**Background**

A toy company sells small novelties from shelf displays. It needs a palm-sized dinosaur toy robot with light-up eyes, for children from five years. They will play with it on tables and hard floors and drive it by remote control.

**Goals**

- Travels at 0.12 m/s or faster and turns on the spot, a full turn taking one second at most. One sense of turn is enough, and it need not reverse.
- Answers the range's existing infrared handset (38 kHz) from any side at 3 m.
- Its eyes glow blue and it roars.
- Its arms can be posed by hand through at least 25 degrees, and stay there.
- Crosses a 1 mm edge and drives on to a 5 degree ramp.
- Runs for one hour on a set of cells.

**Constraints**

- At most 115 mm high, 110 mm long and 60 mm wide; at most 100 g with cells.
- 3 V supply from dry cells sold everywhere.
- EN IEC 62115: the cells are reached only with a tool, and the fastener stays with the toy.
- Survives falls of 0.75 m on to a hard floor. Lint and hair must not stop it.
- 200,000 a year. Works cost at most 4.50 US dollars without cells.
- The maker is a general toy factory with assembly lines, pad printing, ultrasonic welding, moulding, die casting and sewing. Nearby suppliers offer circuit boards, sheet-metal and wire goods, turned and headed parts, small motors, rubber, blow moulding and packaging.

---

## What the toy has to push

I expect 88 g with cells. A 5 degree ramp then asks for 0.088 × 9.81 × sin 5° = 0.075 N, or 0.45 mN m at a 12 mm wheel. The 1 mm edge is harder. I estimate the centre of mass at 5 mm behind the wheels and 33 mm up, which puts 0.67 N on the driven wheels. The lever at the edge is √(6² − 5²) = 3.3 mm, so the climb takes 2.2 mN m.

The worst load on the gears comes from a child's fingers. If one wheel is held, it takes the motor's whole stall torque. If they twist one wheel against the other, the teeth can take more, as the train has no clutch. That load is still to be worked out, and may call for one.

## Rolling, turning and feeding it

| Choice | Taken | Alternative | Why the alternative loses |
|---|---|---|---|
| Travel | two wheels and two rollers in a base | walking legs | with a 15 mm stride, 0.12 m/s needs 8 steps a second |
| Turning | one motor and a gear that swings over | a motor for each wheel | it adds a motor and a second driver bridge to the cost |
| Cells | two AAA, 23 g | two AA, 46 g | the toy would weigh 111 g |
| Body | left and right halves, from skirt to tail | separate base, legs and torso | more moulds and more joints to close |

The cells lie lengthwise and lowest, to offset the head. The motor lies across the toy above them. All shafts are then parallel and spur gears do everything; a lengthwise motor would need a crown or worm gear.

The wheels are 42 mm apart. The rollers are 22 mm behind them, and slide sideways as the toy spins, so they are hard acetal.

## One motor, two movements

The motor gives 10,000 rpm. Three stages, 41/12, 36/9 and 22/11, make 27.3 to 1, so the wheels turn at 366 rpm and the toy travels at 0.23 m/s. Spent cells give 2 V, which leaves the motor two thirds of its speed and torque, and the toy 0.15 m/s. With 44/9 in the first stage it would then do only 0.11 m/s, and take 1.2 s for a turn.

On the left the train is fixed. On the right the compound gear rides on an arm that swings 22 degrees about the cross shaft. Going ahead, it drives the axle gear directly. When the motor reverses, the arm swings over and the gear drives through a 22-tooth auxiliary gear instead. The right wheel still rolls ahead while the left rolls back. One turn takes π × 42 / 230 = 0.57 s.

A coil spring presses the arm on its pinion with 0.22 N. I estimate 0.06 mN m of drag from this, against 0.015 from the arm's weight. The ends of a curved slot stop the arm's pin and set the depth of mesh.

At 0.3 mN m the motor puts 0.3 × 27.3 × 0.6 = 4.9 mN m on the wheels together, over twice what the edge needs. At 2 V it is 0.2 × 27.3 × 0.6 = 3.3 mN m, still more than the edge's 2.2. At stall it is 16.4 mN m, or 16.4 / 3.3 = 5.0 N on the last teeth. I estimate 28 MPa in the acetal gear there, still to be tested. The controller holds the motor to 0.3 A of its 0.5 A stall current, and stops it after half a second at that limit.

Each half axle runs in a bearing that reaches 21.1 mm out. The middle of the tyre is at 21.0 mm, so the floor's load falls within the bearing.

## A face that glows, listens and roars

Blue LEDs need about 3 V, and spent cells give 2 V, so a step-up converter feeds eyes, receiver and controller with 5 V. The main board's chips aren't in the model yet. The receiver stands upright inside a small dome, on a low step of the crown. The crown is 101.6 mm up and would shade a lower lens from behind, so the lens starts at 101.9 mm. A 15 mm speaker sits over slots in the jaw.

The head's square neck is trapped by the body halves, and seven leads pass through its 5 mm bore. Base and head plug into the main board with four and seven ways, so the plugs can't be exchanged.

Each arm has a peg through the shell. Inside, a screw and washer squeeze a 1 mm O-ring into a 0.8 mm gap, which holds the pose.

## What 200,000 a year makes of the pieces

The volume pays for a mould for every plastic piece, and for headed pins in place of turned ones.

| Pieces | Material | Process | What it asks of the shape |
|---|---|---|---|
| Body and head shells | white ABS | injection moulded | the mould opens sideways, so the toes are steps open to the side |
| Jaw, arms, trim, chassis, door, wheels | black ABS | injection moulded | slides only for the jaw's screw hole and the chassis's side holes |
| Lenses, eye backings | PC | injection moulded | gated on flanges that the head hides |
| Crown dome | infrared-passing SAN | injection moulded | 0.8 mm wall |
| Gear case, main, axle and auxiliary gears, swing arm, rollers | acetal | injection moulded | gates in dimples or on free edges |
| Motor pinion, pinion, compound gears | PA6 | injection moulded | pinions keep full teeth; the backlash comes off the wheels |
| Tyres | TPE | injection moulded | 0.24 mm under the rim's diameter |
| Shafts, gear pins | stainless steel 304 | cold headed; the long cross shaft is turned | shoulders or heads set positions |
| Roller pins | steel C10C, blackened | cold headed | each stops on the floor of its hole |
| Cell contacts | spring steel 301, nickel plated | stamped | held by studs melted over them |
| Drag spring | stainless steel 304 | coiled | guided by the cross shaft |
| Boards | FR4 | etched and soldered | one upright in the torso, one in slots of the head |

Motor, switch, speaker, LEDs, receiver, connectors, O-rings, screws and the door's brass insert are bought.

## Closing it, and opening it again

The drive is built in the left half of its case, closed with two screws and screwed to the chassis. The base can be tried before it meets the body. The head is closed round its board and jaw. Base, board and head then lie in the left body shell, the plugs go in, and four screws from the right close the body. Glued discs and studs cover the screws at cheek, hip and tail, so the works are not meant for repair at home.

Only the battery door is opened in use. Its screw has a 1.5 mm neck in a 1.7 mm hole, which catches the M2 thread.

## Check against the brief

| Target | Verdict |
|---|---|
| Travel 0.12 m/s | met by estimate: 0.23 m/s at 3 V and the motor's rated speed, and about 0.23 × 2/3 = 0.15 m/s with the cells near 2 V; to be tested |
| Full turn in 1 s | met by estimate: 0.57 s at 3 V, and about 0.57 × 3/2 = 0.86 s with the cells near 2 V, both without tyre slip; to be tested |
| Infrared, any side, 3 m | to be tested: the lens starts only 101.86 − 101.75 = 0.1 mm over the dome's step, the head's highest point, so the head shades it from no side; but it looks upward and takes the signal from its flank, so the 3 m are to be tested all round |
| Blue eyes and roar | provided; brightness and loudness to be tested |
| Arms 25 degrees | met: 30.5 degrees; the hold is to be tested |
| 1 mm edge | to be tested: the underside's lowest point is 1.18 mm up, but the climb needs a grip of 0.66 |
| 5 degree ramp | met on nominal sizes only, and thinly: as the wheels reach the ramp it has risen 1.3 mm at the front of the flat underside, under 1.5 mm of clearance; as the rollers reach it, the rear edge keeps a little over 0.2 mm, and play in rollers and axles takes about 0.1 mm of that; the chassis's tolerance and warp are to be worked out, and its rear edge raised if they take the rest |
| One hour | to be tested: about 0.5 Ah / 0.4 A = 1.25 h |
| Size | met: 104 high, 96 long, 52 wide |
| 100 g | met by estimate: 88 g |
| 3 V, common cells | met: two AAA |
| Tool and captive fastener | met in layout; approval to be tested |
| Falls, lint | to be tested, above all falls on the dome, which stands 2.5 mm over the crown; ribs stop the cells from crushing their contacts, and case and chassis enclose the gears |
| 4.50 dollars | not costed; one motor, few shells and headed pins serve it, but every piece and the assembly must be priced before moulds are ordered |

Weak spots:

- Stopped hard, the toy pitches about 6 degrees on to its chassis and falls back.
- With all bearing play taken up, I estimate a contact ratio of only 1.05 in the last mesh on the swing arm. This stays open: if worn samples skip teeth, the bores must be tighter.
- On the right, nylon runs on nylon and acetal on acetal, so those meshes depend on their grease. An endurance run must show their wear; if it is too high, one gear of each pair needs another material.

design.py (build123d, millimetres) builds the pieces and their assembly, and ends with product, the parts list, where each made piece names the folder of its shop programs. Its other words: bodies: what moves as one, the first standing still; joins: how the copies of a body hold; joints: a tree, each at 0 in the pose drawn; stops: copies that meet at the end of a range; couples: gears, screws, belts and cables; rolls: how it runs on the floor; springs: their two ends; cables: drawn only; order: each copy with the way it comes from, and how far; show: about six seconds of the product at work; along: threaded on before the wire is fixed; yearly: how many are made in a year; spec: the ratings, loads, sizes and flows of such a product; turn: leaves its place by turning; drives: what moves each axis. Part 1 of 3:

FILE: design.py
"""Mini infrared T-rex robot. The snout points to -x and its left side to -y;"out" is a distance from the centre plane."""
import math
from bisect import bisect
from functools import cache
from itertools import accumulate

from build123d import *


# Mouldings
WALL = 1.5
DRAFT = 1.0
PLAY = 0.1
LEAD, LEAD_ANGLE = 0.3, 30  # lead-in of bores and point of pins
DIMPLE_D, DIMPLE_DEPTH = 1.2, 0.35  # sinks the stub of a gate under a face that runs
LIP_WIDTH, LIP_HEIGHT = 0.65, 0.8  # tongue along the seam
PILOT_D, CLEAR_D, BOSS_D, WELL_D, TUBE_D, WELL_FLOOR = 1.6, 2.2, 4.4, 4.2, 6.2, 1.3  # for TAPPING 2 screws
SCREW_LENGTH, LONG_SCREW_LENGTH, ARM_SCREW_LENGTH = 6, 8, 5  # the long ones also clamp the board and the jaw

# Base
SKIRT_R, SKIRT_OUT, SKIRT_BOTTOM, SKIRT_TOP, LEDGE_SLOPE = 30.5, 26, 5.5, 14.7, 0.12
PEDESTAL_R = 28
PEDESTAL_SIDE = [(23.8, 12), (23.8, 19.4), (16.2, 27.7)]  # out, z
PEDESTAL_TOP = 28
PEDESTAL_SLOPE = [(13, -0.9, 40.1), (29, 1.4, 8.9)]  # z, centre and half length of its ellipses
TOE_X, TOE_OUT, TOE_R = 18.3, 13.2, 0.5
RECESS_OUT, RECESS_TOP, RECESS_R = 6.7, 12, 3
LEG = [(-8, 22), (10.5, 22), (10.5, 27), (0.5, 35), (1.2, 48), (-6.5, 48), (-11.4, 39), (-11.6, 36), (-8, 27.5)]
LEG_OUT = 16.6
ANKLE, ANKLE_D, ANKLE_RING_D, ANKLE_OUT = (-5.6, 36.7), 11.2, 6.4, 17.6

# Torso and tail
TORSO = [  # x, bottom, top, half width
    (-18.9, 58.5, 62, 2), (-18.3, 55, 63.6, 5), (-17.2, 50.5, 64.9, 7.6), (-15.7, 45.3, 65.7, 9.7), (-13.5, 41.8, 66.4, 11),
    (-10, 39.8, 67.4, 11.8), (-4, 39.8, 68.4, 11.9), (3, 41, 68.1, 11.4), (9, 43, 67.3, 10.2), (15, 45.8, 67.9, 8.6),
    (22, 49.6, 68.5, 6.8), (29.5, 54.3, 68.8, 5.5), (38.5, 58.4, 68.6, 4.1), (45.7, 61.2, 67.6, 3), (49.5, 62.4, 66.6, 2.3), (51, 63.7, 65.6, 1)]
TORSO_FULLNESS = 3
HIP, HIP_RIM_D, HIP_OUT, HIP_DISC_D = (3.7, 49.7), 21.8, 18.2, 17
HIP_FACE = [(8.45, 2.3, 1), (7.1, 2.3, 0.3), (6.7, 1.7, 0.2), (6.2, 2.2, 0.3), (5.4, 2.2, 0.3), (5.1, 1.7, 0.1),
            (4.8, 2.3, 0.15), (4.3, 2.3, 0.15), (4, 1.8, 0.1), (3.6, 2.4, 0.6), (0, 2.5)]  # radius, height, rounding
SEAT_DEPTH, DISC_PEG = 0.6, 3
STUDS = {"large": ((23, 60.3), 6.4, 8.3, 7.2),
         "middle": ((34.8, 62.5), 5.4, 6.8, 4.9), "small": ((44.8, 63.7), 3.1, 4.6, 3.4)}  # centre, stud, rim, out
RIDGES = [[(-2, 66.9), (5.9, 66.9), (5.7, 71.6), (2.5, 71.8)], [(8.6, 66.4), (17.6, 66.4), (14.7, 69.7), (13.4, 69.8)],
          [(19.6, 67.2), (28.2, 67.2), (25.1, 70.3), (23.5, 70.4)], [(29.8, 67.5), (36.8, 67.5), (34.6, 69.4), (33.2, 69.6)]]
RIDGE_OUT = 2.1
TAIL_LINE, TAIL_LINE_WIDTH, TAIL_LINE_DEPTH = [(24.3, 72), (24.6, 69), (27.6, 64), (28.6, 50)], 0.4, 0.2
NECK_X, COLLAR_R, COLLAR_TOP = -9.3, 8.3, 69
NECK_HALF, NECK_FLANGE, NECK_FLANGE_THICK, NECK_BORE = 4, 6.3, 1.7, 5
CHEST_STUD, CHEST_STUD_D, CHEST_STUD_HEIGHT = (-17.9, 54.3), 5.2, 2
TAIL_PIN, TAIL_PIN_D = (40, 63.8), 1.6
BASE_SCREWS = [(-20.8, 18.1), (20.8, 18.1)]

# Arms
SHOULDER, SHOULDER_OUT, ARM_THICK = (-4, 64.6), 12.3, 3
ARM_JOINTS = [(SHOULDER, 9.6, 6, 1), ((-13.4, 56.6), 7.4, 4.6, 1), ((-21.5, 61), 4.6, 2.6, 0.7), ((-26.8, 58.4), 3.7, 2, 0.7)]  # centre, boss, ring, height
ARM = [(-7, 67.3), (-13.7, 60.1), (-15.6, 59.9), (-20.6, 62.3), (-22.6, 62.2), (-27.6, 59.6), (-28.7, 58), (-28.8, 56.3), (-26.7, 53.2), (-25.3, 53.8),
       (-26.3, 56.2), (-22.6, 58.7), (-20.2, 58.5), (-15.6, 54.3), (-10.8, 54.6), (-2.2, 61.6)]
ARM_PEG_D, RING_CORD, RING_GAP, WASHER = 4, 1, 0.8, (2.7, 6, 0.5)  # O-ring 4x1 under an ISO 7089 M2.5 washer
ARM_RANGE = (-17.8, 12.7)  # from the hip's rim to the jaw

# Head
HEAD = [  # x, top, half width
    (-44.3, 86, 8.3), (-43.7, 87.7, 9.4), (-42, 89.4, 10.6), (-39, 91.7, 12.2), (-36.5, 93.5, 13.3), (-31.5, 96.8, 14.1), (-28, 98.2, 14.6),
    (-24, 99.5, 15.1), (-18, 100.8, 15.5), (-11, 101.6, 15.5), (-6, 100.2, 14.8), (-2, 97.3, 13.2), (1.5, 93, 10.9), (4.2, 88.8, 8.2), (5.8, 85, 5)]
HEAD_WIDEST_Z, HEAD_FULLNESS = 79, 4
MOUTH_Z, MOUTH_CORNER = 77, [(-23, 77), (-19.5, 80.5)]
NAPE = [(-6, 71.2), (-1.8, 77.3), (6, 92.5)]
CHEEK, CHEEK_D, CHEEK_OUT = (-12.7, 78.6), 15.6, 16
CHEEK_FACE = [(7.7, 3, 0.9), (6.4, 3, 0.4), (5.9, 2, 0.4), (4.7, 2, 0.2), (4.4, 2.6, 0.2), (3.8, 2.6, 0.2), (3.4, 1.8, 0.15), (2.2, 2.8, 2.5), (0, 2.85)]
BROW = [  # x, bottom, top, height over the skin
    (-40.2, 86.7, 87.9, -0.2), (-39, 86.5, 89.6, 0.6), (-37, 86.4, 91.8, 1.1), (-33, 86.3, 95.2, 1.4), (-28, 86.3, 97.8, 1.4), (-23, 86.3, 99.4, 1.4),
    (-18.5, 86.8, 100.2, 1.4), (-15.5, 88.4, 99.8, 1.4), (-13.4, 90.6, 98.2, 1.2), (-12.4, 92.6, 96.4, 0.7), (-12, 93.8, 95.2, -0.2)]
CRESTS = [[(-41, 88.6), (-31.3, 95.6), (-31.8, 97.9), (-34.9, 97.9)]]
CREST_OUT = 1.8
FANGS, FANG_RISE = [(-34.2, 4.4, 4), (-30.4, 2.9, 2.4), (-27.8, 1.6, 1.3)], 0.12  # x, width and height; how far they stand out, to their height
EYE, EYE_D, LID, LID_R = (-27, 89.3), 19, (-14.7, 60.7), 34.4
EYE_SEAT_OUT, EYE_TOE_IN, EYE_FLANGE = 12.4, 8, 1
LENS_THICK, LENS_RISE, LENS_R, LENS_RING_D = 1.2, 2.5, 60, 14.6
PUPIL, PUPIL_D, IRIS_D = (-28.5, 87.3), 4.4, 8
DOME, DOME_D, DOME_FLANGE_D, DOME_SINK = (-18.5, 101.8), 4.6, 6.4, 1.3  # so high that the receiver's lens looks over the crown
DOME_STEP, DOME_STEP_OUT = [(-23.3, 97), (-14, 97), (-14.4, 101.6), (-22.9, 101.6)], 4.4  # carries the dome's flange
DOME_WALL = 0.8  # the receiver's lens stands inside the dome
SNOUT_SCREW, JAW_FIN, JAW_FIN_R = (-39.8, 82), 1.8, 2.6
JAW_RIB_X, JAW_TOOTH = (-23.3, -22.3), (5.6, 8.6, 79)  # a tooth on each side keys the jaw's rear into the head: from, to and top
JAW_TOP = [(-44.8, 9.7), (-36.8, 13.8), (-23, 15.8)]  # x, out
JAW_CHIN_Z, JAW_EDGE_Z, JAW_BOTTOM, JAW_CHAMFER = 72.4, 70.1, 67.2, 2.4
JAW_REAR_RISE, JAW_BLEND, JAW_SOLE_BACK = 32, 0.6, 0.6
# The jaw's floor runs on as a lip, which is trapped in a groove of the head shells and carries the jaw's rear
JAW_LIP, JAW_LIP_THICK, GROOVE_WALL = (6.8, 9.8, 10.2), 1.2, 1  # root, shoulder and nose, up the floor's slope
SPEAKER_X, SPEAKER_D, SPEAKER_THICK, SPEAKER_PAD = -29, 15, 3, (5.75, 1.5, 2.3)
SPEAKER_Z = JAW_BOTTOM + WALL + 0.6

# Chassis
CHASSIS_R, CHASSIS_OUT = SKIRT_R - WALL - 0.15, SKIRT_OUT - WALL - 0.15
CHASSIS_BOTTOM, CHASSIS_WALL, CHASSIS_TOP = 1.5, 1.2, 11.6
FLOOR = CHASSIS_BOTTOM + CHASSIS_WALL
PEGS, PEG_D = [(-11, 8.6), (5, 8.6)], 2.4
NOSE_RISE = 8  # the underside rises ahead of the door, and so clears a ramp of 5 degrees
CELL_D, CELL_LENGTH, CELL_OUT, CELL_Z = 10.3, 44.3, 5.35, 8  # IEC LR03 (AAA)
BAY_END, BAY_OUT, BAY_TOP, BAY_WALL, BAY_CHAMFER = 23, 10.9, 13.35, 1.1, 2.4
ROOF = BAY_TOP + BAY_WALL
# Two ribs beside each plus leaf stop the cell's shoulder, so that its pip can't bend the leaf too far
CELL_STOP, CELL_STOP_THICK, CELL_STOP_OUT, CELL_STOP_Z = 1.2, 0.9, 3.4, 7  # height on the end wall, thickness, place beside the cell's axis, top of the ramp
DOOR_SCREW_X, DOOR_EAR_Z, DOOR_EAR_OUT, DOOR_EAR_THICK = 26.1, 3.2, 2.2, 1.1
DOOR_TAB_OUT, DOOR_TAB_WIDTH, DOOR_TAB_END, DOOR_TAB_Z, DOOR_TAB_THICK = 9.5, 2.2, -25.3, 3.05, 1.25
# The door's M2 screw is captive (EN IEC 62115): its neck is loose in the ear's hole, and its thread, undone, lies in the relief over the ear.
DOOR_NECK_D, DOOR_NECK_LENGTH, DOOR_HOLE_D, DOOR_RELIEF_D = 1.5, 3.5, 1.7, 2.4
INSERT_D, INSERT_LENGTH, INSERT_TOP, INSERT_BOSS_D = 3, 4, 11, 5.4  # M2 heat-set insert
# Each leaf is bent 1.25 further than it sits; it presses cells of 43.5 to 44.5 (IEC 60086-2) with 1.6 to 2.5 N.
# Free, its ramp leans 30 degrees, and its tip lies in a slot of the end wall, where no cell can meet it.
STRIP, LEAF_WIDTH, LEAF_BEND_R, LEAF_RUN, LEAF_TIP, LEAF_SILL = 0.2, 3.6, 1.2, 4.7, 4.2, 3
LEAF_LEAN, LEAF_RETURN, LEAF_PRELOAD = 8, 52, 14
CONTACT_STUD_X, CONTACT_STUD_D, CONTACT_END_X, CONTACT_LUG_X, BRIDGE_END = 17, 1.5, 12.7, 14.2, 2
STAKE_D, STAKE_HEIGHT = 2.5, 0.5  # the studs are heat-staked over the contacts
SWITCH, SWITCH_X, SWITCH_Z, SWITCH_KNOB, SWITCH_TRAVEL = (3, 8, 3.5), -27.55, 7.4, (2.6, 1.5, 1.5), 2
ROLLER, ROLLER_D, ROLLER_IN, ROLLER_WIDTH, ROLLER_HUB_D, ROLLER_OUT = (13.8, 4), 8, 17.7, 2.5, 5, 24.1
ROLLER_PIN_D, ROLLER_PIN_LENGTH, ROLLER_PIN_HEAD = 1.5, 10, (2.6, 0.7)

# The pinions keep their full thickness, and the backlash comes off the wheels. All teeth and bores run in silicone grease.
MODULE, BACKLASH, PINION_SHIFT, LONG_ADDENDUM = 0.3, 0.06, 0.3, 1.08
MOTOR_TEETH, PINION_TEETH, MAIN_TEETH, COMPOUND_TEETH, FINAL_TEETH, AXLE_TEETH, AUXILIARY_TEETH = 12, 9, 41, 36, 11, 22, 22
RATIO = MAIN_TEETH * COMPOUND_TEETH * AXLE_TEETH / MOTOR_TEETH / PINION_TEETH / FINAL_TEETH
MAIN_ROOM = 6.9  # radius that the gear case keeps for the main gear, so that its rear wall reaches past its feet
MOTOR_D, MOTOR_FLATS, MOTOR_LENGTH, MOTOR_FACE_OUT, MOTOR_TAG, MOTOR_RPM = 12, 10, 15, 10.9, 2.8, 10000
GRIP, TYRE_GRIP = 0.012, 0.24  # under the diameter of a pin or shaft, whose knurl bites deeper, and of the rim
RUN = 0.06  # over the diameter of a pin or shaft; with all of it taken up, the last mesh keeps a contact ratio of 1.2, and of 1.05 on the swing arm
SHAFT_D, SHAFT_BODY_D, SHAFT_OUT, AXLE_D, AXLE_SEAT_D = 1, 1.6, 18.4, 2.6, 1.8  # gears and wheels are pressed on up to these shoulders
PIN_D, PIN_HEAD_D, PIN_HEAD_HEIGHT, SWING_PIN_OUT = 1.5, 2.3, 0.3, 19.1
AUXILIARY_PIN_D, AUXILIARY_HEAD_D, AUXILIARY_SINK = 2.2, 3, 0.5
WHEEL_D, RIM_D, TYRE_WIDTH = 12, 9.6, 1.8
AXLE, MAIN, MOTOR_Z = (-8.2, WHEEL_D / 2), (-2.3, 16.1), 20.6
SWING_ANGLE, MAIN_ANGLE, SWING_HUB, SWING_WIDTH, SLOT_WIDTH = 22, 30, 2.8, 3.4, 1.7  # so far that its gear is down to the tips of one mesh when it enters the other
# The drag spring presses the swing arm on the pinion with 0.22 N: 0.06 mN m of friction, against 0.015 from the arm's weight.
SPRING_WIRE, SPRING_D, SPRING_COILS, SPRING_FREE = 0.2, 2.2, 30, 26
MAIN_IN, COMPOUND_IN, AXLE_GEAR_IN, PINION_OUT, GEARS_OUT, GEAR_WIDTH, MOTOR_PINION_WIDTH = 12.5, 13.9, 15.4, 15.5, 17.6, 1.2, 1.6
THRUST = 0.1  # a hub this high keeps the teeth off their neighbour
GATE_R = 2.1
SPRING_LENGTH = 2 * MAIN_IN - SWING_HUB
CASE_WALL, HOOD_IN, SHAFT_BOSS_IN, CASE_IN, CASE_BOSS_OUT, CASE_STEP_Z = 1, 14, 16.1, 17.8, 19.55, 20.3
AXLE_BOSS_D, AXLE_BOSS_OUT = 4.4, 21.1  # the bearing reaches past the middle of the tyre
WHEEL_IN, WHEEL_OUT, SADDLE_OUT = 20.1, 22.7, BAY_OUT + BAY_WALL + 0.25
CASE_EAR = (4, 3.7)  # left, right
SPIGOT_D, SPIGOT_LENGTH, SPIGOT_EAR_D = 3.8, 2.4, 5.6  # the left half's two screw bosses are dowels in the right half's ears
CASE_SCREWS, CASE_GUSSETS, GUSSET_RAMP = [(-12.2, 21.3), (13.8, 18.2)], (-8, -3.5), (1.2, 0.8)
FOOT, FOOT_Z, FOOT_THICK, FOOT_HALF = (3.9, 17.9), 8.4, 1.2, 2.5  # x and out of the screw that holds each half on the chassis

BOARD_THICK = 1
MAIN_BOARD = [(-10.3, 46), (9.7, 46), (17.7, 52), (17.7, 64), (-13.3, 64), (-13.3, 49)]  # x, z
MAIN_BOARD_PIN, MAIN_BOARD_PIN_D = (-10.3, 50.5), 2
HEAD_BOARD_Z, HEAD_BOARD_FRONT, HEAD_BOARD_OUT, HEAD_BOARD_EAR = 83.6, -32, 6, (-14.4, -9.6, 12.5)
LED_OUT, LED_LEG_OUT, LEG_PITCH, LEG_D, LEG_HOLE = 4.7, 3.6, 2.54, 0.5, 0.8
RECEIVER_SINK, RECEIVER_PITCH, RECEIVER_LEG_D = 3.7, 1.27, 0.4  # its foot lies that far under the dome's plane
WIRE_D, WIRE_BEND_R, WIRE_HOLE, WIRE_PITCH = 0.6, 1.9, 0.7, 2
SOCKETS = {"base": ((-3.8, 49.3), 4), "head": ((-6.5, 55.3), 7)}  # JST SH, top entry, on the board's right face: x and z, ways
SOCKET_PITCH, SOCKET_BODY, SOCKET_HEIGHT, SOCKET_FLOOR, PLUG_HEIGHT = 1, (-1.9, 1), 4.25, 1.3, 6.3
HEAD_BOARD_PAD_X = -16.5


def side(out):
    """The plane for sketches in x and z, that far out on the left."""
    return Plane.XZ.offset(out)


def spot(centre, out):
    return Vector(centre[0], -out, centre[1])


def slope(angle):
    return math.tan(math.radians(angle))


def polar(centre, radius, angle):
    return centre[0] + radius * math.cos(math.radians(angle)), centre[1] + radius * math.sin(math.radians(angle))


def bearing(a, b):
    return math.degrees(math.atan2(b[1] - a[1], b[0] - a[0]))


def corners(x0, x1, z0, z1):
    return [(x0, z0), (x1, z0), (x1, z1), (x0, z1)]


def inward(points, by):
    """The polygon with every edge moved in."""
    ring = [Vector(*p) for p in points]
    turn = math.copysign(1, sum(a.cross(b).Z for a, b in zip(ring, ring[1:] + ring[:1])))
    normals = [Vector(0, 0, turn).cross(b - a).normalized() for a, b in zip(ring, ring[1:] + ring[:1])]
    moved = [p + (m + n) * (by / (1 + m.dot(n))) for p, m, n in zip(ring, normals[-1:] + normals, normals)]
    return [(p.X, p.Y) for p in moved]


def outline(points, radius=0.0):
    """A closed wire in XY through the points; a third number rounds that corner, and radius all others."""
    ring, turns = [Vector(*p[:2]) for p in points], []
    for before, p, after, given in zip(ring[-1:] + ring, ring, ring[1:] + ring[:1], points):
        r, a, b = given[2] if len(given) > 2 else radius, (before - p).normalized(), (after - p).normalized()
        half = math.radians(a.get_angle(b) / 2)
        reach = r / math.tan(half)
        turns.append([p + a * reach, p + (a + b).normalized() * (r / math.sin(half) - r), p + b * reach] if r else [p])
    edges = []
    for turn, following in zip(turns, turns[1:] + turns[:1]):
        edges += [Edge.make_three_point_arc(*turn)] if len(turn) > 1 else []
        edges.append(Edge.make_line(turn[-1], following[0]))
    return Wire(edges)


def prism(points, start, end, draft=DRAFT, radius=0.0, plane=Plane.XZ):
    """A drafted prism: the outline is true at end, and grows toward start."""
    grown = inward(points, -abs(end - start) * slope(draft))
    return Solid.make_loft([plane.offset(start) * outline(grown, radius), plane.offset(end) * outline(points, radius)], ruled=True)


def barrel(centre, d, start, end, draft=DRAFT, plane=Plane.XZ):
    """A drafted round: d is true at end, and grows toward start."""
    base = Plane(plane.from_local_coords((*centre, start)), x_dir=plane.x_dir, z_dir=plane.z_dir * math.copysign(1, end - start))
    length = abs(end - start)
    return Solid.make_cone(d / 2 + length * slope(draft), d / 2, length, base) if draft else Solid.make_cylinder(d / 2, length, base)


def turned(profile, plane=Plane.XY):
    """The profile (radius, height, and a corner radius where it has one) revolved about the plane's normal."""
    return plane * Solid.revolve(Face(Plane.XZ * outline(profile)), 360, Axis.Z)


def led_bore(centre, d, mouth, end, plane=Plane.XZ):
    """A bore from its mouth, which has a lead-in, to end."""
    base = Plane(plane.from_local_coords((*centre, mouth)), x_dir=plane.x_dir, z_dir=plane.z_dir * math.copysign(1, end - mouth))
    return turned([(0, -PLAY), (d / 2 + (LEAD + PLAY) * slope(LEAD_ANGLE), -PLAY), (d / 2, LEAD), (d / 2, abs(end - mouth)), (0, abs(end - mouth))], base)


def dimple(face=0.0, way=1, radius=GATE_R):
    """The hollow for a gate, in the face at that height; way leads into the piece."""
    return barrel((radius, 0), DIMPLE_D - 0.2, face - way * 0.02, face + way * DIMPLE_DEPTH, 15, Plane.XY)


def softened(solid, radius):
    """The solid with the edges of its outermost face rounded."""
    return solid.fillet(radius, solid.faces().sort_by(Axis.Y)[0].edges()) if radius > 0 else solid


def single(shape):
    return max(shape.solids(), key=lambda s: s.volume)


def smooth(rows, x):
    """The row at x, on curves that pass through the given rows and never overshoot them."""
    k = min(max(bisect([r[0] for r in rows], x) - 1, 0), len(rows) - 2)
    rate = lambda i: [(v - u) / (rows[i + 1][0] - rows[i][0]) for u, v in zip(rows[i], rows[i + 1])]
    lean = lambda i: [2 * p * q / (p + q) if p * q > 0 else 0 for p, q in zip(rate(max(i - 1, 0)), rate(min(i, len(rows) - 2)))]
    h = rows[k + 1][0] - rows[k][0]
    t = (x - rows[k][0]) / h
    return [(1 + 2 * t) * (1 - t) ** 2 * a + t * (1 - t) ** 2 * h * p + t * t * (3 - 2 * t) * b + t * t * (t - 1) * h * q
            for a, b, p, q in zip(rows[k], rows[k + 1], lean(k), lean(k + 1))]


def sunk(rows, x, inset):
    """The row at x, a wall's thickness under the skin."""
    near = [(smooth(rows, x + inset * k / 12), inset * math.sqrt(1 - (k / 12) ** 2)) for k in range(-12, 13)]
    return x, max(r[1] + w for r, w in near), min(r[2] - w for r, w in near), min(r[3] - w for r, w in near)


def evenly(fine, count):
    """So many rows at even steps along the fine ones: a loft or spline through uneven ones bulges."""
    run = [0, *accumulate(math.dist(a, b) for a, b in zip(fine, fine[1:]))]
    marks = [(min(bisect(run, s := run[-1] * k / (count - 1)), len(fine) - 1), s) for k in range(count)]
    return [tuple(u + (v - u) * (s - run[i - 1]) / (run[i] - run[i - 1]) for u, v in zip(fine[i - 1], fine[i])) for i, s in marks]


def arch(fullness):
    """Points (along, rise) of a half oval: fullness 2 is an ellipse, 6 nearly square."""
    turns = [k * math.pi / 400 for k in range(1, 400)]
    return [(1, 0), *((math.copysign(abs(math.cos(t)) ** (2 / fullness), math.cos(t)), math.sin(t) ** (2 / fullness)) for t in turns), (-1, 0)]


def half_section(row, fullness, rake):
    """The left half of a section, from just past the centre plane; rake tilts it, for draft on the ends."""
    x, bottom, top, width = row
    past, half = 0.4, (top - bottom) / 2
    lean = min(slope(2) * width, 0.3 * half)
    points = evenly([(x + rake * width * r, past - (width + past) * r, bottom + half + (half - lean * r) * s) for s, r in arch(fullness)], 15)
    ways = [Vector(way * rake * width, -way * (width + past), -lean).normalized() * math.dist(*points[:2]) for way in (1, -1)]
    return Wire([Edge.make_spline(points, ways, parameters=list(range(15)), scale=False), Edge.make_line(points[-1], points[0])])


def sculpted(rows, fullness, inset=0.0, count=26):
    """The left half of a smooth body along x through rows (x, bottom, top, half width), or the room that far under its skin."""
    first, last = rows[0][0] + inset, rows[-1][0] - inset
    fine = [sunk(rows, first + (last - first) * k / 300, inset) for k in range(301)]
    rows = evenly([r for r in fine if r[3] > 0.9 and r[2] - r[1] > 1.8], count)
    return Solid.make_loft([half_section(row, fullness, slope(2) * (1 - 2 * k / (count - 1))) for k, row in enumerate(rows)])


def left_of_centre(shape):
    return single(shape & Solid.make_box(200, 60, 200, Plane((-100, -60, -50))))


def seam_band(room, width, start, end, past=0.0):
    """A band along the seam that reaches from the room into the wall: the tongue, or its groove."""
    edge = max(left_of_centre(room).faces().filter_by(Plane.XZ).group_by(Axis.Y)[-1], key=lambda f: f.area).outer_wire()
    traced = lambda e, n: Edge.make_spline(e.positions([k / n for k in range(n + 1)]))
    beside = lambda by: Wire([traced(e, 4 + round(1.5 * e.length)) if e.geom_type == GeomType.OFFSET else e for e in edge.offset_2d(by).edges()]) if by else edge
    return Solid.extrude(Face(beside(width), [beside(-past)]).translate((0, -start, 0)), (0, start - end, 0))


def screw_seat(centre, threaded, gap=0.0, pilot=7.0, covered=False):
    """What stands in a shell's room for one screw, and the holes in it. The screw comes from the right and bites on the left."""
    if not threaded:
        well = barrel(centre, WELL_D, 30, gap + WELL_FLOOR, 0.6)
        return barrel(centre, TUBE_D, 30, gap or -1, 0.6), [well, barrel(centre, CLEAR_D, -1, 5, 0)]
    holes = [barrel(centre, PILOT_D - 0.1, gap - 0.1, gap + pilot, 0.6)]
    return barrel(centre, TUBE_D if covered else BOSS_D, 30, gap or -1, 0.6), holes + [barrel(centre, WELL_D, 30, gap + pilot + 1, 0.6)] * covered


# ---------------------------------------------------------------- body

def across(profile, inset):
    """A prism along x through the profile (out, z), closed just past the centre plane."""
    points = inward([(-out, z) for out, z in profile], inset)
    return prism(points, -45, 45, 0, plane=Plane.YZ)


def skirt_form(inset):
    rise = lambda run: SKIRT_TOP + LEDGE_SLOPE * run
    r = SKIRT_R - inset
    drum = turned([(0, 0), (r, 0), (r, rise(inset) - inset), (0, rise(SKIRT_R) - inset)])
    skirt = single(drum & across([(-4, -3), (SKIRT_OUT, -3), (SKIRT_OUT, SKIRT_TOP), (-4, rise(SKIRT_OUT + 4))], inset + 0.01))
    if inset:
        return skirt
    return skirt.fillet(0.8, [e for e in skirt.edges() if 2 < e.center().Z < SKIRT_TOP + 0.3 and e.center().Y < -1])


def pedestal_form(inset):
    stretch = lambda z, x, half: Matrix([[0, -half, 0, x], [PEDESTAL_R, 0, 0, 0], [0, 0, 1, z - 1.2 * inset]])
    cone = Solid.make_loft([Wire([Edge.make_ellipse(1, 1)]).transform_geometry(stretch(*level)) for level in PEDESTAL_SLOPE], ruled=True)
    drum = Solid.make_cylinder(PEDESTAL_R - inset, 30, Plane((0, 0, 13.2 - 1.2 * inset), x_dir=(0, 1, 0)))
    pedestal = single(single(cone & drum) & across([(-3, 8), (PEDESTAL_SIDE[0][0], 8), *PEDESTAL_SIDE[1:], (-3, PEDESTAL_TOP)], inset))
    if not inset:
        pedestal = pedestal.fillet(0.8, [e for e in pedestal.edges() if e.center().Y < -1 and 14 < e.center().Z < 27])
    toes = [prism(corners(way * (TOE_X - inset), way * 40, 5, 35), 30, TOE_OUT - inset, 2) for way in (-1, 1)]
    pedestal = single(pedestal.cut(*toes))
    if inset:
        return pedestal
    return pedestal.fillet(TOE_R, [e for e in pedestal.edges() if abs(e.center().X) > TOE_X - 1 and e.center().Y < 1 - TOE_OUT and e.center().Z > SKIRT_TOP + 0.3])


@cache
def body_form(inset):
    """The left half of the body's skin, or what lies that far under it."""
    edge = lambda radius: radius - inset
    collar = turned([(0, 60), (COLLAR_R - inset, 60), (COLLAR_R - inset, 72), (0, 72)], Plane((NECK_X, 0, 0), x_dir=(0, 1, 0)))
    below = lambda top: across([(-3, 55), (15, 55), (15, top - 15 * slope(DRAFT)), (-3, top + 3 * slope(DRAFT))], inset)
    collar = single(collar & below(COLLAR_TOP))
    if not inset:
        collar = collar.fillet(1.4, collar.faces().sort_by(Axis.Z)[-1].edges().sort_by(SortBy.LENGTH)[-1:])
    with BuildPart() as form:
        add(skirt_form(inset))
        add(pedestal_form(inset))
        add(softened(prism(inward(LEG, inset), -1, LEG_OUT - inset), 0 if inset else 0.5))
        add(softened(barrel(HIP, HIP_RIM_D - 2 * inset, -1, HIP_OUT - inset * (1 + SEAT_DEPTH / WALL), 1.5), edge(1.3)))
        add(sculpted(TORSO, TORSO_FULLNESS, inset))
        add(collar)
        add(barrel(SHOULDER, ARM_JOINTS[0][1] - 2 * inset, -1, SHOULDER_OUT - inset) & below(COLLAR_TOP + 0.08 + inset / 4))
    return single(form.part)


@cache
def body_skin():
    with BuildPart() as skin:
        add(body_form(0))
        add(softened(barrel(ANKLE, ANKLE_D, LEG_OUT - 1.2, ANKLE_OUT, 3), 0.5))
        add(Solid.make_torus(ANKLE_RING_D / 2, 0.35, Plane(spot(ANKLE, ANKLE_OUT + 0.1), z_dir=(0, 1, 0))), mode=Mode.SUBTRACT)
        add([softened(prism(ridge, -1, RIDGE_OUT, 5, 0.4), 0.25) for ridge in RIDGES])
        add([softened(barrel(centre, rim, -1, out, 3), 0.3) for centre, _, rim, out in STUDS.values()])
        line = prism(TAIL_LINE + [(x + TAIL_LINE_WIDTH, z) for x, z in TAIL_LINE[::-1]], 10, 0.6, 0)
        add(line.cut(sculpted(TORSO, TORSO_FULLNESS, TAIL_LINE_DEPTH), barrel(STUDS["large"][0], STUDS["large"][2] + 0.9, -1, 12, 0)), mode=Mode.SUBTRACT)
    return single(skin.part)


def under_skirt():
    return across([(-5, -5), (40, -5), (40, SKIRT_BOTTOM + 40 * slope(0.6) - 0.15), (-5, SKIRT_BOTTOM - 5 * slope(0.6) - 0.15)], 0)


def switch_recess():
    return prism(corners(-RECESS_OUT, RECESS_OUT, -2, RECESS_TOP), -SKIRT_R - 3, -SKIRT_R + 4, 0, RECESS_R, Plane.YZ)


# ---------------------------------------------------------------- head

def head_rows():
    return [(x, 2 * HEAD_WIDEST_Z - top, top, width) for x, top, width in HEAD]


def head_out(x, z):
    """How far out the head's skin lies."""
    _, top, width = smooth(HEAD, x)
    return width * max(1 - abs((z - HEAD_WIDEST_Z) / (top - slope(1.5) * width - HEAD_WIDEST_Z)) ** HEAD_FULLNESS, 0.01) ** (1 / HEAD_FULLNESS)


def jaw_lip(grow=0.0):
    """The lip at the rear of the jaw, seen from the side, or what lies that far round it."""
    (root, shoulder, nose), foot = JAW_LIP, (JAW_TOP[-1][0] + JAW_SOLE_BACK, JAW_BOTTOM)
    section = [(root, 0), (shoulder, 0), (nose, JAW_LIP_THICK / 2), (shoulder, JAW_LIP_THICK), (root, JAW_LIP_THICK)]
    return inward([polar(polar(foot, along, JAW_REAR_RISE), up, JAW_REAR_RISE + 90) for along, up in section], -grow)


def mouth_opening():
    """What the jaw takes of the head, with the groove for its lip."""
    back = CHEEK[0] - 1
    notch = prism([(-50, 50), (back, 50), (back, MOUTH_CORNER[1][1]), *MOUTH_CORNER[::-1], (-50, MOUTH_Z)], 20, -2, 0.6)
    return single(notch - barrel(CHEEK, CHEEK_D - 0.6, -3, 21, 0.6) + prism(jaw_lip(PLAY), 20, -2, 0.6))


@cache
def head_form(inset):
    """The left half of the head's skin, or what lies that far under it; the mouth is still shut."""
    front = CHEEK[0] - CHEEK_D / 2
    limit = [(-50, 70), (front - 1.5, 70), (front - 1.5, CHEEK[1] - 1), (CHEEK[0], CHEEK[1] - 1), (CHEEK[0], NAPE[0][1]), *NAPE, (NAPE[-1][0], 110), (-50, 110)]
    with BuildPart() as form:
        add(sculpted(head_rows(), HEAD_FULLNESS, inset))
        add(prism(inward(limit, inset), -1, 18), mode=Mode.INTERSECT)
        add(barrel(CHEEK, CHEEK_D - 0.5 - 2 * inset, -1, CHEEK_OUT - inset, 0.6))
    return single(form.part)


def brow():
    """A pad that follows the skin round the top of the eye."""
    sections = []
    for x, bottom, top, height in evenly([smooth(BROW, BROW[0][0] + (BROW[-1][0] - BROW[0][0]) * k / 300) for k in range(301)], 26):
        level = lambda s: (top + bottom) / 2 + s * (top - bottom) / 2
        points = evenly([(x, 0.7 - head_out(x, level(s) - 0.7 * height * r * max(s, 0)) - (height + 0.7) * r, level(s)) for s, r in arch(4)], 17)
        crown = Edge.make_spline(points, parameters=list(range(17)))
        sections.append(Wire([crown, *Wire.make_polygon([points[-1], (x, -2, bottom - 0.2), (x, -2, top - 0.2), points[0]], close=False).edges()]))
    return Solid.make_loft(sections)


def eye_plane(rise=0.0):
    """The lens's seat, or a plane that far outside it."""
    return Plane(spot(EYE, EYE_SEAT_OUT + rise), x_dir=(1, -slope(EYE_TOE_IN), 0), z_dir=(-slope(EYE_TOE_IN), -1, 0))


def eye_slab(grow, low, high):
    """The eye's outline, grown, between two heights over the seat."""
    column = single(barrel(EYE, EYE_D + 2 * grow, 0, 24, 0) & barrel(LID, 2 * (LID_R + grow), 0, 24, 0))
    return single(single(column.split(eye_plane(low), Keep.TOP)).split(eye_plane(high), Keep.BOTTOM))


def fang(x, width, height):
    """A low pad with bevelled sides, on a plane that touches the cheek."""
    front, rear = (spot((at, MOUTH_Z), smooth(HEAD, at)[2]) for at in (x - width / 2, x + width / 2))
    cheek, rise = Plane((front + rear) / 2, x_dir=rear - front, z_dir=(rear - front).cross(Vector(0, 0, 1))), FANG_RISE * height + 0.1
    shape = [(-width / 2 * (1 + 1.5 / height), -1.5), (width / 2 * (1 + 1.5 / height), -1.5), (0, height)]
    return Solid.make_loft([cheek.offset(up) * outline(inward(shape, 0.8 * up), 0.15) for up in (-0.3, rise)], ruled=True)


@cache
def head_skin():
    with BuildPart() as skin:
        add(head_form(0))
        add(brow())
        add([softened(prism(crest, -1, CREST_OUT, 4, 1.0), 0.6) for crest in CRESTS])
        add(softened(prism(DOME_STEP, -1, DOME_STEP_OUT, 2, 0.8), 0.4))
        for x, width, height in FANGS:
            add(fang(x, width, height))
    return single(skin.part)


def jaw_form(inset):
    """The jaw's facets, or what lies that far under them; it is still too tall."""
    (x0, w0), (x1, w1), (x2, w2) = JAW_TOP
    lean = lambda z: (MOUTH_Z - z) * slope(DRAFT)
    top = [Vector(x, -w, MOUTH_Z) for x, w in JAW_TOP]
    chin = Vector(x0 + lean(JAW_CHIN_Z), -w0 + lean(JAW_CHIN_Z), JAW_CHIN_Z)
    edge = [Vector(x, -w + 1.2 * lean(JAW_EDGE_Z), JAW_EDGE_Z) for x, w in JAW_TOP[1:]]
    sole = [Vector(x + JAW_SOLE_BACK, -w + JAW_CHAMFER, JAW_BOTTOM) for x, w in JAW_TOP[1:]]
    wide, rear, back = Vector(0, 1, 0), Vector(1, 0, slope(JAW_REAR_RISE)), Vector(1, 0, 0)
    facets = [(top[0], chin, chin + wide), (top[0], top[1], edge[0]), (top[1], top[2], edge[1]), (top[2], edge[1], edge[1] + back),
              (chin, sole[0], sole[0] + wide), (chin, edge[0], sole[0]), (edge[0], edge[1], sole[0]), (sole[0], sole[1], sole[1] + wide),
              (sole[1], sole[1] + wide, sole[1] + rear), (edge[1], sole[1], sole[1] + rear)]
    form, inside = Solid.make_box(40, 40, 30, Plane((-50, -20, 60))), Vector(-30, 0, 75)
    for a, b, c in facets:
        normal = (b - a).cross(c - a).normalized()
        normal *= math.copysign(1, normal.dot(a - inside))
        plane = Plane(a - normal * inset, z_dir=normal)
        form = single(form.split(plane, Keep.BOTTOM))
        if abs(normal.Y) > 1e-6:
            form = single(form.split(Plane((plane.origin.X, -plane.origin.Y, plane.origin.Z), z_dir=(normal.X, -normal.Y, normal.Z)), Keep.BOTTOM))
    return form


# ---------------------------------------------------------------- trim

def make_disc(d, face):
    """A ringed disc, with a hollow peg that plugs the well of a screw."""
    r = WELL_D / 2
    with BuildPart() as disc:
        add(turned([(0, 0), (r - 1.05, 0), (r - 1, -DISC_PEG), (r - 0.3, -DISC_PEG), (r - 0.1, 0.4 - DISC_PEG), (r - 0.05, 0), (d / 2, 0), *face]))
    return disc.part


def make_cheek_disc():
    return make_disc(CHEEK_D, CHEEK_FACE)


def make_hip_disc():
    return make_disc(HIP_DISC_D, HIP_FACE)


def make_stud(size):
    r = STUDS[size][1] / 2
    with BuildPart() as stud:
        add(turned([(0, 0), (r, 0), (r - 0.05, 1.5, 0.45), (0.62 * r, 1.5), (0.55 * r, 1.2), (0.46 * r, 1.5), (0, 1.55)] if size != "small" else
                   [(0, 0), (r, 0), (r - 0.05, 1.3, 0.4), (0.55 * r, 1.3), (0.4 * r, 1.05), (0, 1.05)]))
    return stud.part


def make_large_stud():
    return make_stud("large")


def make_middle_stud():
    return make_stud("middle")


def make_small_stud():
    return make_stud("small")


def dome_plane():
    return Plane(spot(DOME, 0), x_dir=(0, 1, 0), z_dir=(0, 0, 1))


def make_crown_dome():
    r, room = DOME_D / 2, DOME_D / 2 - DOME_WALL
    with BuildPart() as dome:
        add(turned([(room + 0.02, -DOME_SINK - 1), (DOME_FLANGE_D / 2, -DOME_SINK - 1), (DOME_FLANGE_D / 2, -DOME_SINK), (r, -DOME_SINK),
                    (r - 0.03, r, r - 0.1), (0, r), (0, room), (room - 0.03, room, room - 0.1)]))
    return dome.part


def lens_ball(under):
    return Solid.make_sphere(LENS_R - under, Plane(eye_plane(LENS_RISE).offset(-LENS_R).origin))


@cache
def make_left_lens():
    with BuildPart() as lens:
        add(eye_slab(0, -0.5, 4) & lens_ball(0))
        add(eye_slab(EYE_FLANGE, -1, 0))
        bead = Solid.make_torus(LENS_RING_D / 2, 0.65, eye_plane(LENS_RISE - LENS_RING_D ** 2 / 8 / LENS_R - 0.3))
        add(bead & eye_slab(-0.3, 0, 4))
        add(eye_slab(-LENS_THICK, -2, 4) & lens_ball(LENS_THICK), mode=Mode.SUBTRACT)
    return single(lens.part)


def make_right_lens():
    return mirror(make_left_lens(), Plane.XZ)


@cache
def make_left_backing():
    face = eye_plane(-1)
    pupil = Plane(face.origin + face.x_dir * (PUPIL[0] - EYE[0]) + Vector(0, 0, PUPIL[1] - EYE[1]), x_dir=face.x_dir, z_dir=face.z_dir)
    with BuildPart() as backing:
        add(eye_slab(EYE_FLANGE, -2, -1))
        add(eye_slab(-LENS_THICK - PLAY, -1.5, -0.3))
        add(Solid.make_torus(IRIS_D / 2, 0.6, pupil.offset(0.55)) & eye_slab(-LENS_THICK - 0.25, -1.5, 2))
        add(Solid.make_sphere(3.2, pupil.offset(0.7 - math.sqrt(3.2 ** 2 - PUPIL_D ** 2 / 4))).split(pupil.offset(0.5)))
    return single(backing.part)


def make_right_backing():
    return mirror(make_left_backing(), Plane.XZ)


@cache
def make_left_arm():
    face = SHOULDER_OUT + ARM_THICK
    with BuildPart() as arm:
        add(softened(prism(ARM, SHOULDER_OUT, face, DRAFT, 0.5), 0.3))
        for centre, boss, ring, height in ARM_JOINTS:
            add(softened(barrel(centre, boss, SHOULDER_OUT, face + height), 0.5))
            add(Solid.make_torus(ring / 2, 0.12 + ring / 15, Plane(spot(centre, face + height + 0.05), z_dir=(0, 1, 0))), mode=Mode.SUBTRACT)
        peg_end = SHOULDER_OUT - WALL - RING_GAP
        add(barrel(SHOULDER, ARM_PEG_D - 0.05, SHOULDER_OUT, peg_end, 0.6))
        add(barrel(SHOULDER, PILOT_D - 0.1, peg_end - 0.1, peg_end + ARM_SCREW_LENGTH + 0.1, 0.6), mode=Mode.SUBTRACT)
    return single(arm.part)


def make_right_arm():
    return mirror(make_left_arm(), Plane.XZ)


def above_mouth(gap):
    """All that lies over the jaw's rim."""
    rim = [(x + gap / 2, z - gap) for x, z in [(-60, MOUTH_Z), *MOUTH_CORNER]]
    cheek = barrel(CHEEK, CHEEK_D + 0.1, -30, 30, 0)
    return single(prism([*rim, (10, rim[-1][1]), (10, 110), (-60, 110)], -30, 30, 0) + cheek + prism(corners(CHEEK[0] - CHEEK_D / 2 - 0.05, 10, CHEEK[1], 100), -30, 30, 0))


# ---------------------------------------------------------------- shells

def seam_groove(room):
    return seam_band(room, LIP_WIDTH + PLAY, LIP_HEIGHT + PLAY, -1, 0.15)


def stud_seats(grow=0.0):
    return [barrel(centre, d + 1.5 * PLAY + 2 * grow, out + 2, out - SEAT_DEPTH - grow) for centre, d, _, out in STUDS.values()]


def eye_pocket():
    return eye_slab(EYE_FLANGE + 1.5 * PLAY, -4, 0.03)


def tooth_pocket():
    return prism(corners(JAW_RIB_X[0] - 1.2, JAW_RIB_X[1] + 1.6, MOUTH_Z - 1, JAW_TOOTH[2] + 1), -2, JAW_TOOTH[1] + 1.5 * PLAY, 0.6)


def neck_hole():
    return prism(corners(NECK_X - NECK_HALF - PLAY, NECK_X + NECK_HALF + PLAY, COLLAR_TOP - WALL - 1, COLLAR_TOP + 1), -2, NECK_HALF + PLAY)


def chest_plane():
    return Plane(spot(CHEST_STUD, 0), x_dir=(0, 1, 0), z_dir=(-1, 0, -slope(14)))


def button_seat(plane, d):
    """A boss behind the seam, and the hole with a groove in it that traps a flanged button."""
    r, flange = d / 2 + PLAY, d / 2 + (DOME_FLANGE_D - DOME_D) / 2 + PLAY
    top, bottom = 0.05 - DOME_SINK, -1.1 - DOME_SINK
    pad = [plane.from_local_coords((0, along, up)) for along, up in corners(-flange - 0.9, flange + 0.9, bottom - 0.9, 2)]
    boss = prism([(p.X, p.Z) for p in pad], 18, -1)
    return boss, turned([(0, bottom - 1), (r, bottom - 1), (r, bottom), (flange, bottom), (flange, top), (r, top), (r, 3), (0, 3)], plane)


def body_screws():
    """Centre, the gap for what it clamps, depth of its pilot, and whether a disc covers it."""
    return [(HIP, BOARD_THICK / 2, 6.5, True), (STUDS["large"][0], 0, 7, False), *((centre, 0, 9, False) for centre in BASE_SCREWS)]


def gusset(x):
    """Its ramp leads the gear case in under it."""
    (run, rise), start, low = GUSSET_RAMP, CASE_IN - 1.3, CASE_STEP_Z + 0.07
    ramp = across([(start - run, low + 2 * rise), (start + 2 * run, low - rise), (start - run, low - rise)], 0)
    return single(prism(corners(x - 0.5, x + 0.5, low, PEDESTAL_TOP), 24, start, 0.6) - ramp)


def body_shell(left):
    """Either half, drawn on the left."""
    seats = [screw_seat(centre, left, gap, pilot, covered) for centre, gap, pilot, covered in body_screws()]
    chest_boss, chest_hole = button_seat(chest_plane(), CHEST_STUD_D)
    standing = [boss for boss, _ in seats] + [chest_boss, barrel(TAIL_PIN, 6, -1, 5, 0)]
    # Two gussets put the toy's weight on the gear case, over the axle
    standing += [gusset(x) for x in CASE_GUSSETS]
    standing += [barrel(peg, PEG_D, SKIRT_OUT, CHASSIS_OUT - CHASSIS_WALL, 2) for peg in PEGS]
    standing += [barrel(centre, d + 2, out + 2, out - SEAT_DEPTH - 1.2) for centre, d, _, out in STUDS.values()]
    if left:
        standing += [barrel(MAIN_BOARD_PIN, 3.4, 14, BOARD_THICK / 2)]
        standing += [prism(corners(x + math.copysign(2, x), x - math.copysign(0.9, x), z, z + 6), 24, -1, 0.6) for x, z in BASE_SCREWS]
    room = single(body_form(WALL).cut(*standing))
    with BuildPart() as shell:
        add(left_of_centre(body_skin() - room))
        if left:
            add(seam_band(body_form(WALL), LIP_WIDTH, 0, -LIP_HEIGHT))
            add(barrel(TAIL_PIN, TAIL_PIN_D, 0, -1.3))
            add(barrel(MAIN_BOARD_PIN, MAIN_BOARD_PIN_D - PLAY, BOARD_THICK, -1.5))
        else:
            add(seam_groove(body_form(WALL)), mode=Mode.SUBTRACT)
            add(barrel(TAIL_PIN, TAIL_PIN_D + PLAY, -1, 1.5), mode=Mode.SUBTRACT)
        add([hole for _, holes in seats for hole in holes], mode=Mode.SUBTRACT)
        add([under_skirt(), switch_recess(), neck_hole(), chest_hole], mode=Mode.SUBTRACT)
        add(barrel(HIP, HIP_DISC_D + 2 * PLAY, 25, HIP_OUT - SEAT_DEPTH), mode=Mode.SUBTRACT)
        add(stud_seats(), mode=Mode.SUBTRACT)
        add(barrel(SHOULDER, ARM_PEG_D + 2 * PLAY, SHOULDER_OUT - WALL - 1, SHOULDER_OUT + 1, 0), mode=Mode.SUBTRACT)
    return single(shell.part)


@cache
def make_left_body_shell():
    return body_shell(True)


@cache
def make_right_body_shell():
    return mirror(body_shell(False), Plane.XZ)


def head_screws():
    return [(CHEEK, 0, 7, True), (SNOUT_SCREW, JAW_FIN / 2, 8, False)]


def neck_bottom():
    return COLLAR_TOP - WALL - PLAY - NECK_FLANGE_THICK


def neck_bore(grow=0.0):
    return Solid.make_cylinder(NECK_BORE / 2 + grow, CHEEK[1] - 4 - neck_bottom() + 1, Plane((NECK_X, 0, neck_bottom() - 1), x_dir=(0, 1, 0)))


def head_shell(left):
    """Either half, drawn on the left."""
    seats = [screw_seat(centre, left, gap, pilot, covered) for centre, gap, pilot, covered in head_screws()]
    dome_boss, dome_hole = button_seat(dome_plane(), DOME_D)
    x0, x1, ear_out = HEAD_BOARD_EAR
    slot = corners(x0 - PLAY, x1 + PLAY, HEAD_BOARD_Z - 0.05, HEAD_BOARD_Z + BOARD_THICK + 0.15)
    standing = [boss for boss, _ in seats] + [dome_boss, eye_slab(EYE_FLANGE + 1.1, -1, 6), prism(inward(slot, -1), 17, ear_out - 2.5, 0.6)]
    standing += [prism(corners(HEAD[0][0], SNOUT_SCREW[0], SNOUT_SCREW[1] - 1.6, SNOUT_SCREW[1] + 1.6), 14, JAW_FIN / 2 + 0.2, 0.6)]
    standing += [prism(jaw_lip(PLAY + GROOVE_WALL), 17, -1, 0.6, GROOVE_WALL)]
    room = single(head_form(WALL).cut(*standing))
    with BuildPart() as shell:
        add(head_skin())
        add(turned([(0, COLLAR_TOP + 0.05), (6, COLLAR_TOP + 0.25, 0.5), (6, 73), (0, 73)], Plane((NECK_X, 0, 0), x_dir=(0, 1, 0))))
        add(prism(corners(NECK_X - NECK_HALF, NECK_X + NECK_HALF, neck_bottom() + 0.5, COLLAR_TOP + 1), -1, NECK_HALF))
        flange = prism(corners(NECK_X - 8, NECK_X + 8, neck_bottom() + 0.12, neck_bottom() + NECK_FLANGE_THICK - 0.07), -1, 7)
        add(flange & Solid.make_cylinder(NECK_FLANGE, 5, Plane((NECK_X, 0, neck_bottom() - 1), x_dir=(0, 1, 0))))
        add(room, mode=Mode.SUBTRACT)
        add(left_of_centre(shell.part), mode=Mode.REPLACE)
        if left:
            add(seam_band(head_form(WALL), LIP_WIDTH, 0, -LIP_HEIGHT))
        else:
            add(seam_groove(head_form(WALL)), mode=Mode.SUBTRACT)
        add([hole for _, holes in seats for hole in holes], mode=Mode.SUBTRACT)
        add([mouth_opening(), neck_bore(), dome_hole], mode=Mode.SUBTRACT)
        add(prism(slot, ear_out - 3, ear_out + PLAY, 0.6), mode=Mode.SUBTRACT)
        add([eye_slab(PLAY, -1, 8), eye_pocket(), tooth_pocket()], mode=Mode.SUBTRACT)
    return single(shell.part)


@cache
def make_left_head_shell():
    return head_shell(True)


@cache
def make_right_head_shell():
    return mirror(head_shell(False), Plane.XZ)


def speaker_slots():
    return [prism(corners(SPEAKER_X + x - 0.6, SPEAKER_X + x + 0.6, -half, half), JAW_BOTTOM - 1, JAW_BOTTOM + WALL + 0.3, 0, 0.5, Plane.XY)
            for x, half in ((-3.9, 3), (-1.3, 4.8), (1.3, 4.8), (3.9, 3))]


def make_jaw():
    x, z = SNOUT_SCREW
    floor, front = JAW_BOTTOM + WALL, JAW_TOP[0][0]
    half = lambda at: JAW_FIN / 2 - 0.01 + (z - at) * slope(0.6)
    r = SPEAKER_D / 2
    with BuildPart() as jaw:
        offset(jaw_form(JAW_BLEND), JAW_BLEND)
        add(above_mouth(0.05) - prism(jaw_lip(), -20, 20, 0), mode=Mode.SUBTRACT)  # the jaw's chamfers run on, and lead the lip into its groove
        add(jaw_form(WALL), mode=Mode.SUBTRACT)
        blade = prism([(-half(66), 66), (half(66), 66), (half(z + 3), z + 3), (-half(z + 3), z + 3)], front, x + 3, 0, plane=Plane.YZ)
        eye = [(x + way * (JAW_FIN_R - 0.05), z + JAW_FIN_R, JAW_FIN_R - 0.3) for way in (1, -1)]
        shape = prism([(front, 66), (x + JAW_FIN_R + 0.2, 66), *eye, (x - JAW_FIN_R - 0.08, MOUTH_Z - 0.6), (front, MOUTH_Z - 0.6)], -2, 2, 0)
        add(single(blade & shape) & jaw_form(WALL / 2))
        start, end, top = JAW_TOOTH
        tooth = upright(corners(*JAW_RIB_X, start, end), JAW_BOTTOM, top, 0.6)
        rib = upright(corners(*JAW_RIB_X, end - 1, 18), JAW_BOTTOM, top, 0.6).split(Plane.XY.offset(MOUTH_Z - 0.3), Keep.BOTTOM)
        add(both(single((tooth + rib) & jaw_form(WALL / 2))))
        seat = turned([(r - 1, floor - 0.5), (r + 1, floor - 0.5), (r + 0.95, floor + 2.2), (r - 1, floor + 2.2)], Plane((SPEAKER_X, 0, 0)))
        add(seat & jaw_form(WALL / 2))
        add(post((SPEAKER_X, 0), SPEAKER_D + PLAY, SPEAKER_Z + SPEAKER_THICK, SPEAKER_Z), mode=Mode.SUBTRACT)
        add(speaker_slots(), mode=Mode.SUBTRACT)
        add(barrel(SNOUT_SCREW, CLEAR_D, -2, 2, 0), mode=Mode.SUBTRACT)
    return single(jaw.part)

def make_chest_stud():
    r, flange = CHEST_STUD_D / 2, (CHEST_STUD_D + DOME_FLANGE_D - DOME_D) / 2
    with BuildPart() as stud:
        add(turned([(r - 1.1, -DOME_SINK - 1), (flange, -DOME_SINK - 1), (flange, -DOME_SINK), (r, -DOME_SINK), (r - 0.05, CHEST_STUD_HEIGHT, 0.7),
                    (0, CHEST_STUD_HEIGHT), (0, CHEST_STUD_HEIGHT - 1.2), (r - 1.15, CHEST_STUD_HEIGHT - 1.2, 0.4)]))
    return stud.part


# ---------------------------------------------------------------- chassis

def plan(inset):
    """The outline of the chassis from above."""
    with BuildSketch() as sketch:
        Circle(CHASSIS_R - inset)
        Rectangle(4 * CHASSIS_R, 2 * (CHASSIS_OUT - inset), mode=Mode.INTERSECT)
    return sketch.face().outer_wire()


def tray(inset, top=CHASSIS_TOP):
    level = lambda z: Plane.XY.offset(z) * plan(inset + (CHASSIS_TOP - z) * slope(0.6))
    nose = Plane((-BAY_END - 0.15 - inset / 3, 0, CHASSIS_BOTTOM + inset), z_dir=(slope(NOSE_RISE), 0, 1))
    return single(Solid.make_loft([level(CHASSIS_BOTTOM + inset), level(top)], ruled=True).split(nose, Keep.TOP))


def bay(grow, bottom):
    """The room for the cells, or what lies that far round it."""
    box = upright(corners(-BAY_END - grow, BAY_END + grow, -BAY_OUT - grow, BAY_OUT + grow), bottom, BAY_TOP + grow, 0.6)
    edges = box.edges().filter_by(Axis.X).group_by(Axis.Z)[-1]
    return box.chamfer(BAY_CHAMFER + 0.58 * grow, None, edges)


def upright(points, start, end, draft=DRAFT, radius=0.0):
    return prism(points, start, end, draft, radius, Plane.XY)


def post(centre, d, start, end, draft=DRAFT):
    return barrel(centre, d, start, end, draft, Plane.XY)


def both(shape):
    return [shape, shape.mirror(Plane.XZ)]


def chassis_underside():
    """Notches and holes that open downward: for the door's tabs, ear and screw, and the rollers' hubs."""
    half = DOOR_TAB_WIDTH / 2 + PLAY
    tab = upright(corners(-BAY_END - BAY_WALL - 0.25, -BAY_END + 1, DOOR_TAB_OUT - half, DOOR_TAB_OUT + half), 0, DOOR_TAB_Z + DOOR_TAB_THICK + 0.45)
    ear = upright(corners(BAY_END - 1, CHASSIS_R + 2, -DOOR_EAR_OUT - PLAY, DOOR_EAR_OUT + PLAY), 0, DOOR_EAR_Z + DOOR_EAR_THICK)
    x, z = ROLLER
    r = ROLLER_HUB_D / 2 + 0.25
    arch = prism([(x - r - 0.1, 0), (x + r + 0.1, 0), (x + r, z + r, r - 0.05), (x - r, z + r, r - 0.05)], ROLLER_IN + ROLLER_WIDTH, CHASSIS_OUT + 2, 0)
    return [*both(tab), ear, post((DOOR_SCREW_X, 0), DOOR_RELIEF_D, DOOR_EAR_Z, INSERT_TOP - INSERT_LENGTH + 0.2), *both(arch)]


def contact_windows():
    """Each leaf hangs through the roof, and its ramp works in a slot of the end wall."""
    inner, outer, half = BAY_END - 2.4, BAY_END + BAY_WALL + 0.4, LEAF_WIDTH / 2 + 0.15
    side_view = [(inner, ROOF + 1), (inner + 0.1, BAY_TOP - 0.2), (BAY_END - 0.4, BAY_TOP - 0.2), (BAY_END - 0.1, LEAF_SILL), (outer, LEAF_SILL), (outer + 0.3, ROOF + 1)]
    blade = lambda y: upright(corners(-30, 30, y - half, y + half), ROOF + 2, LEAF_SILL - 0.5, 0.6)
    return [single(prism([(way * x, z) for x, z in side_view], -15, 15, 0) & blade(y)) for way in (-1, 1) for y in (-CELL_OUT, CELL_OUT)]


def cell_stops():
    """They hang from the roof on the end wall, and a ramp leads the cell past them."""
    face, back, top = BAY_END - CELL_STOP, BAY_END + BAY_WALL / 2, BAY_TOP + 0.3
    knee = face + (top - CELL_STOP_Z) * slope(0.6)
    foot = CELL_STOP_Z - (back - knee) / slope(LEAD_ANGLE)
    side_view = [(back, top), (face, top), (knee, CELL_STOP_Z), (back, foot)]
    blade = lambda y: upright(corners(-30, 30, y - CELL_STOP_THICK / 2, y + CELL_STOP_THICK / 2), top + 1, foot - 0.5, 0.6)
    return [single(prism([(way * x, z) for x, z in side_view], -15, 15, 0) & blade(way * CELL_OUT + beside))
            for way in (-1, 1) for beside in (-CELL_STOP_OUT, CELL_STOP_OUT)]


def contact_stud(centre, staked):
    """As moulded, or with its end melted down over the contact."""
    r, head, top = CONTACT_STUD_D / 2, STAKE_D / 2, STRIP + STAKE_HEIGHT
    length = STRIP + STAKE_HEIGHT * (STAKE_D / CONTACT_STUD_D) ** 2
    profile = [(r, STRIP), (head, STRIP), (head, top, 0.25), (0, top)] if staked else [(r, length, 0.3), (0, length)]
    return turned([(0, -0.3), (r, -0.3), *profile], Plane((*centre, ROOF)))


def case_stop(x, way):
    """A rib with a ramp that leads the gear case's end down; way points away from the case."""
    top = FLOOR + 3
    side_view = [(-0.04, FLOOR - 0.3), (1.04, FLOOR - 0.3), (1, top), (0.5, top), (0, top - 1)]
    return prism([(x + way * u, z) for u, z in side_view], BAY_OUT + 0.5, HOOD_IN + 1.5, 0)


def knob_notch():
    half = (SWITCH_KNOB[1] + SWITCH_TRAVEL) / 2 + 0.25
    return upright(corners(-CHASSIS_R - 1, SWITCH_X + 1, -half, half), CHASSIS_TOP + 1, SWITCH_Z + (SWITCH[2] - SWITCH_KNOB[2]) / 2 - 0.3)


def roller_lug():
    x, z = ROLLER
    return upright(corners(x - 1.9, x + 1.9, BAY_OUT + 0.5, ROLLER_IN - 0.25), FLOOR - 0.3, z + 1.9, 0.6)


def peg_holes():
    """For the left shell's pegs."""
    return [barrel(peg, PEG_D + 0.15, CHASSIS_OUT + 1, CHASSIS_OUT - CHASSIS_WALL - 0.3, 2) for peg in PEGS]


def roller_pin_out():
    return ROLLER_OUT - ROLLER_PIN_HEAD[1] - 0.1
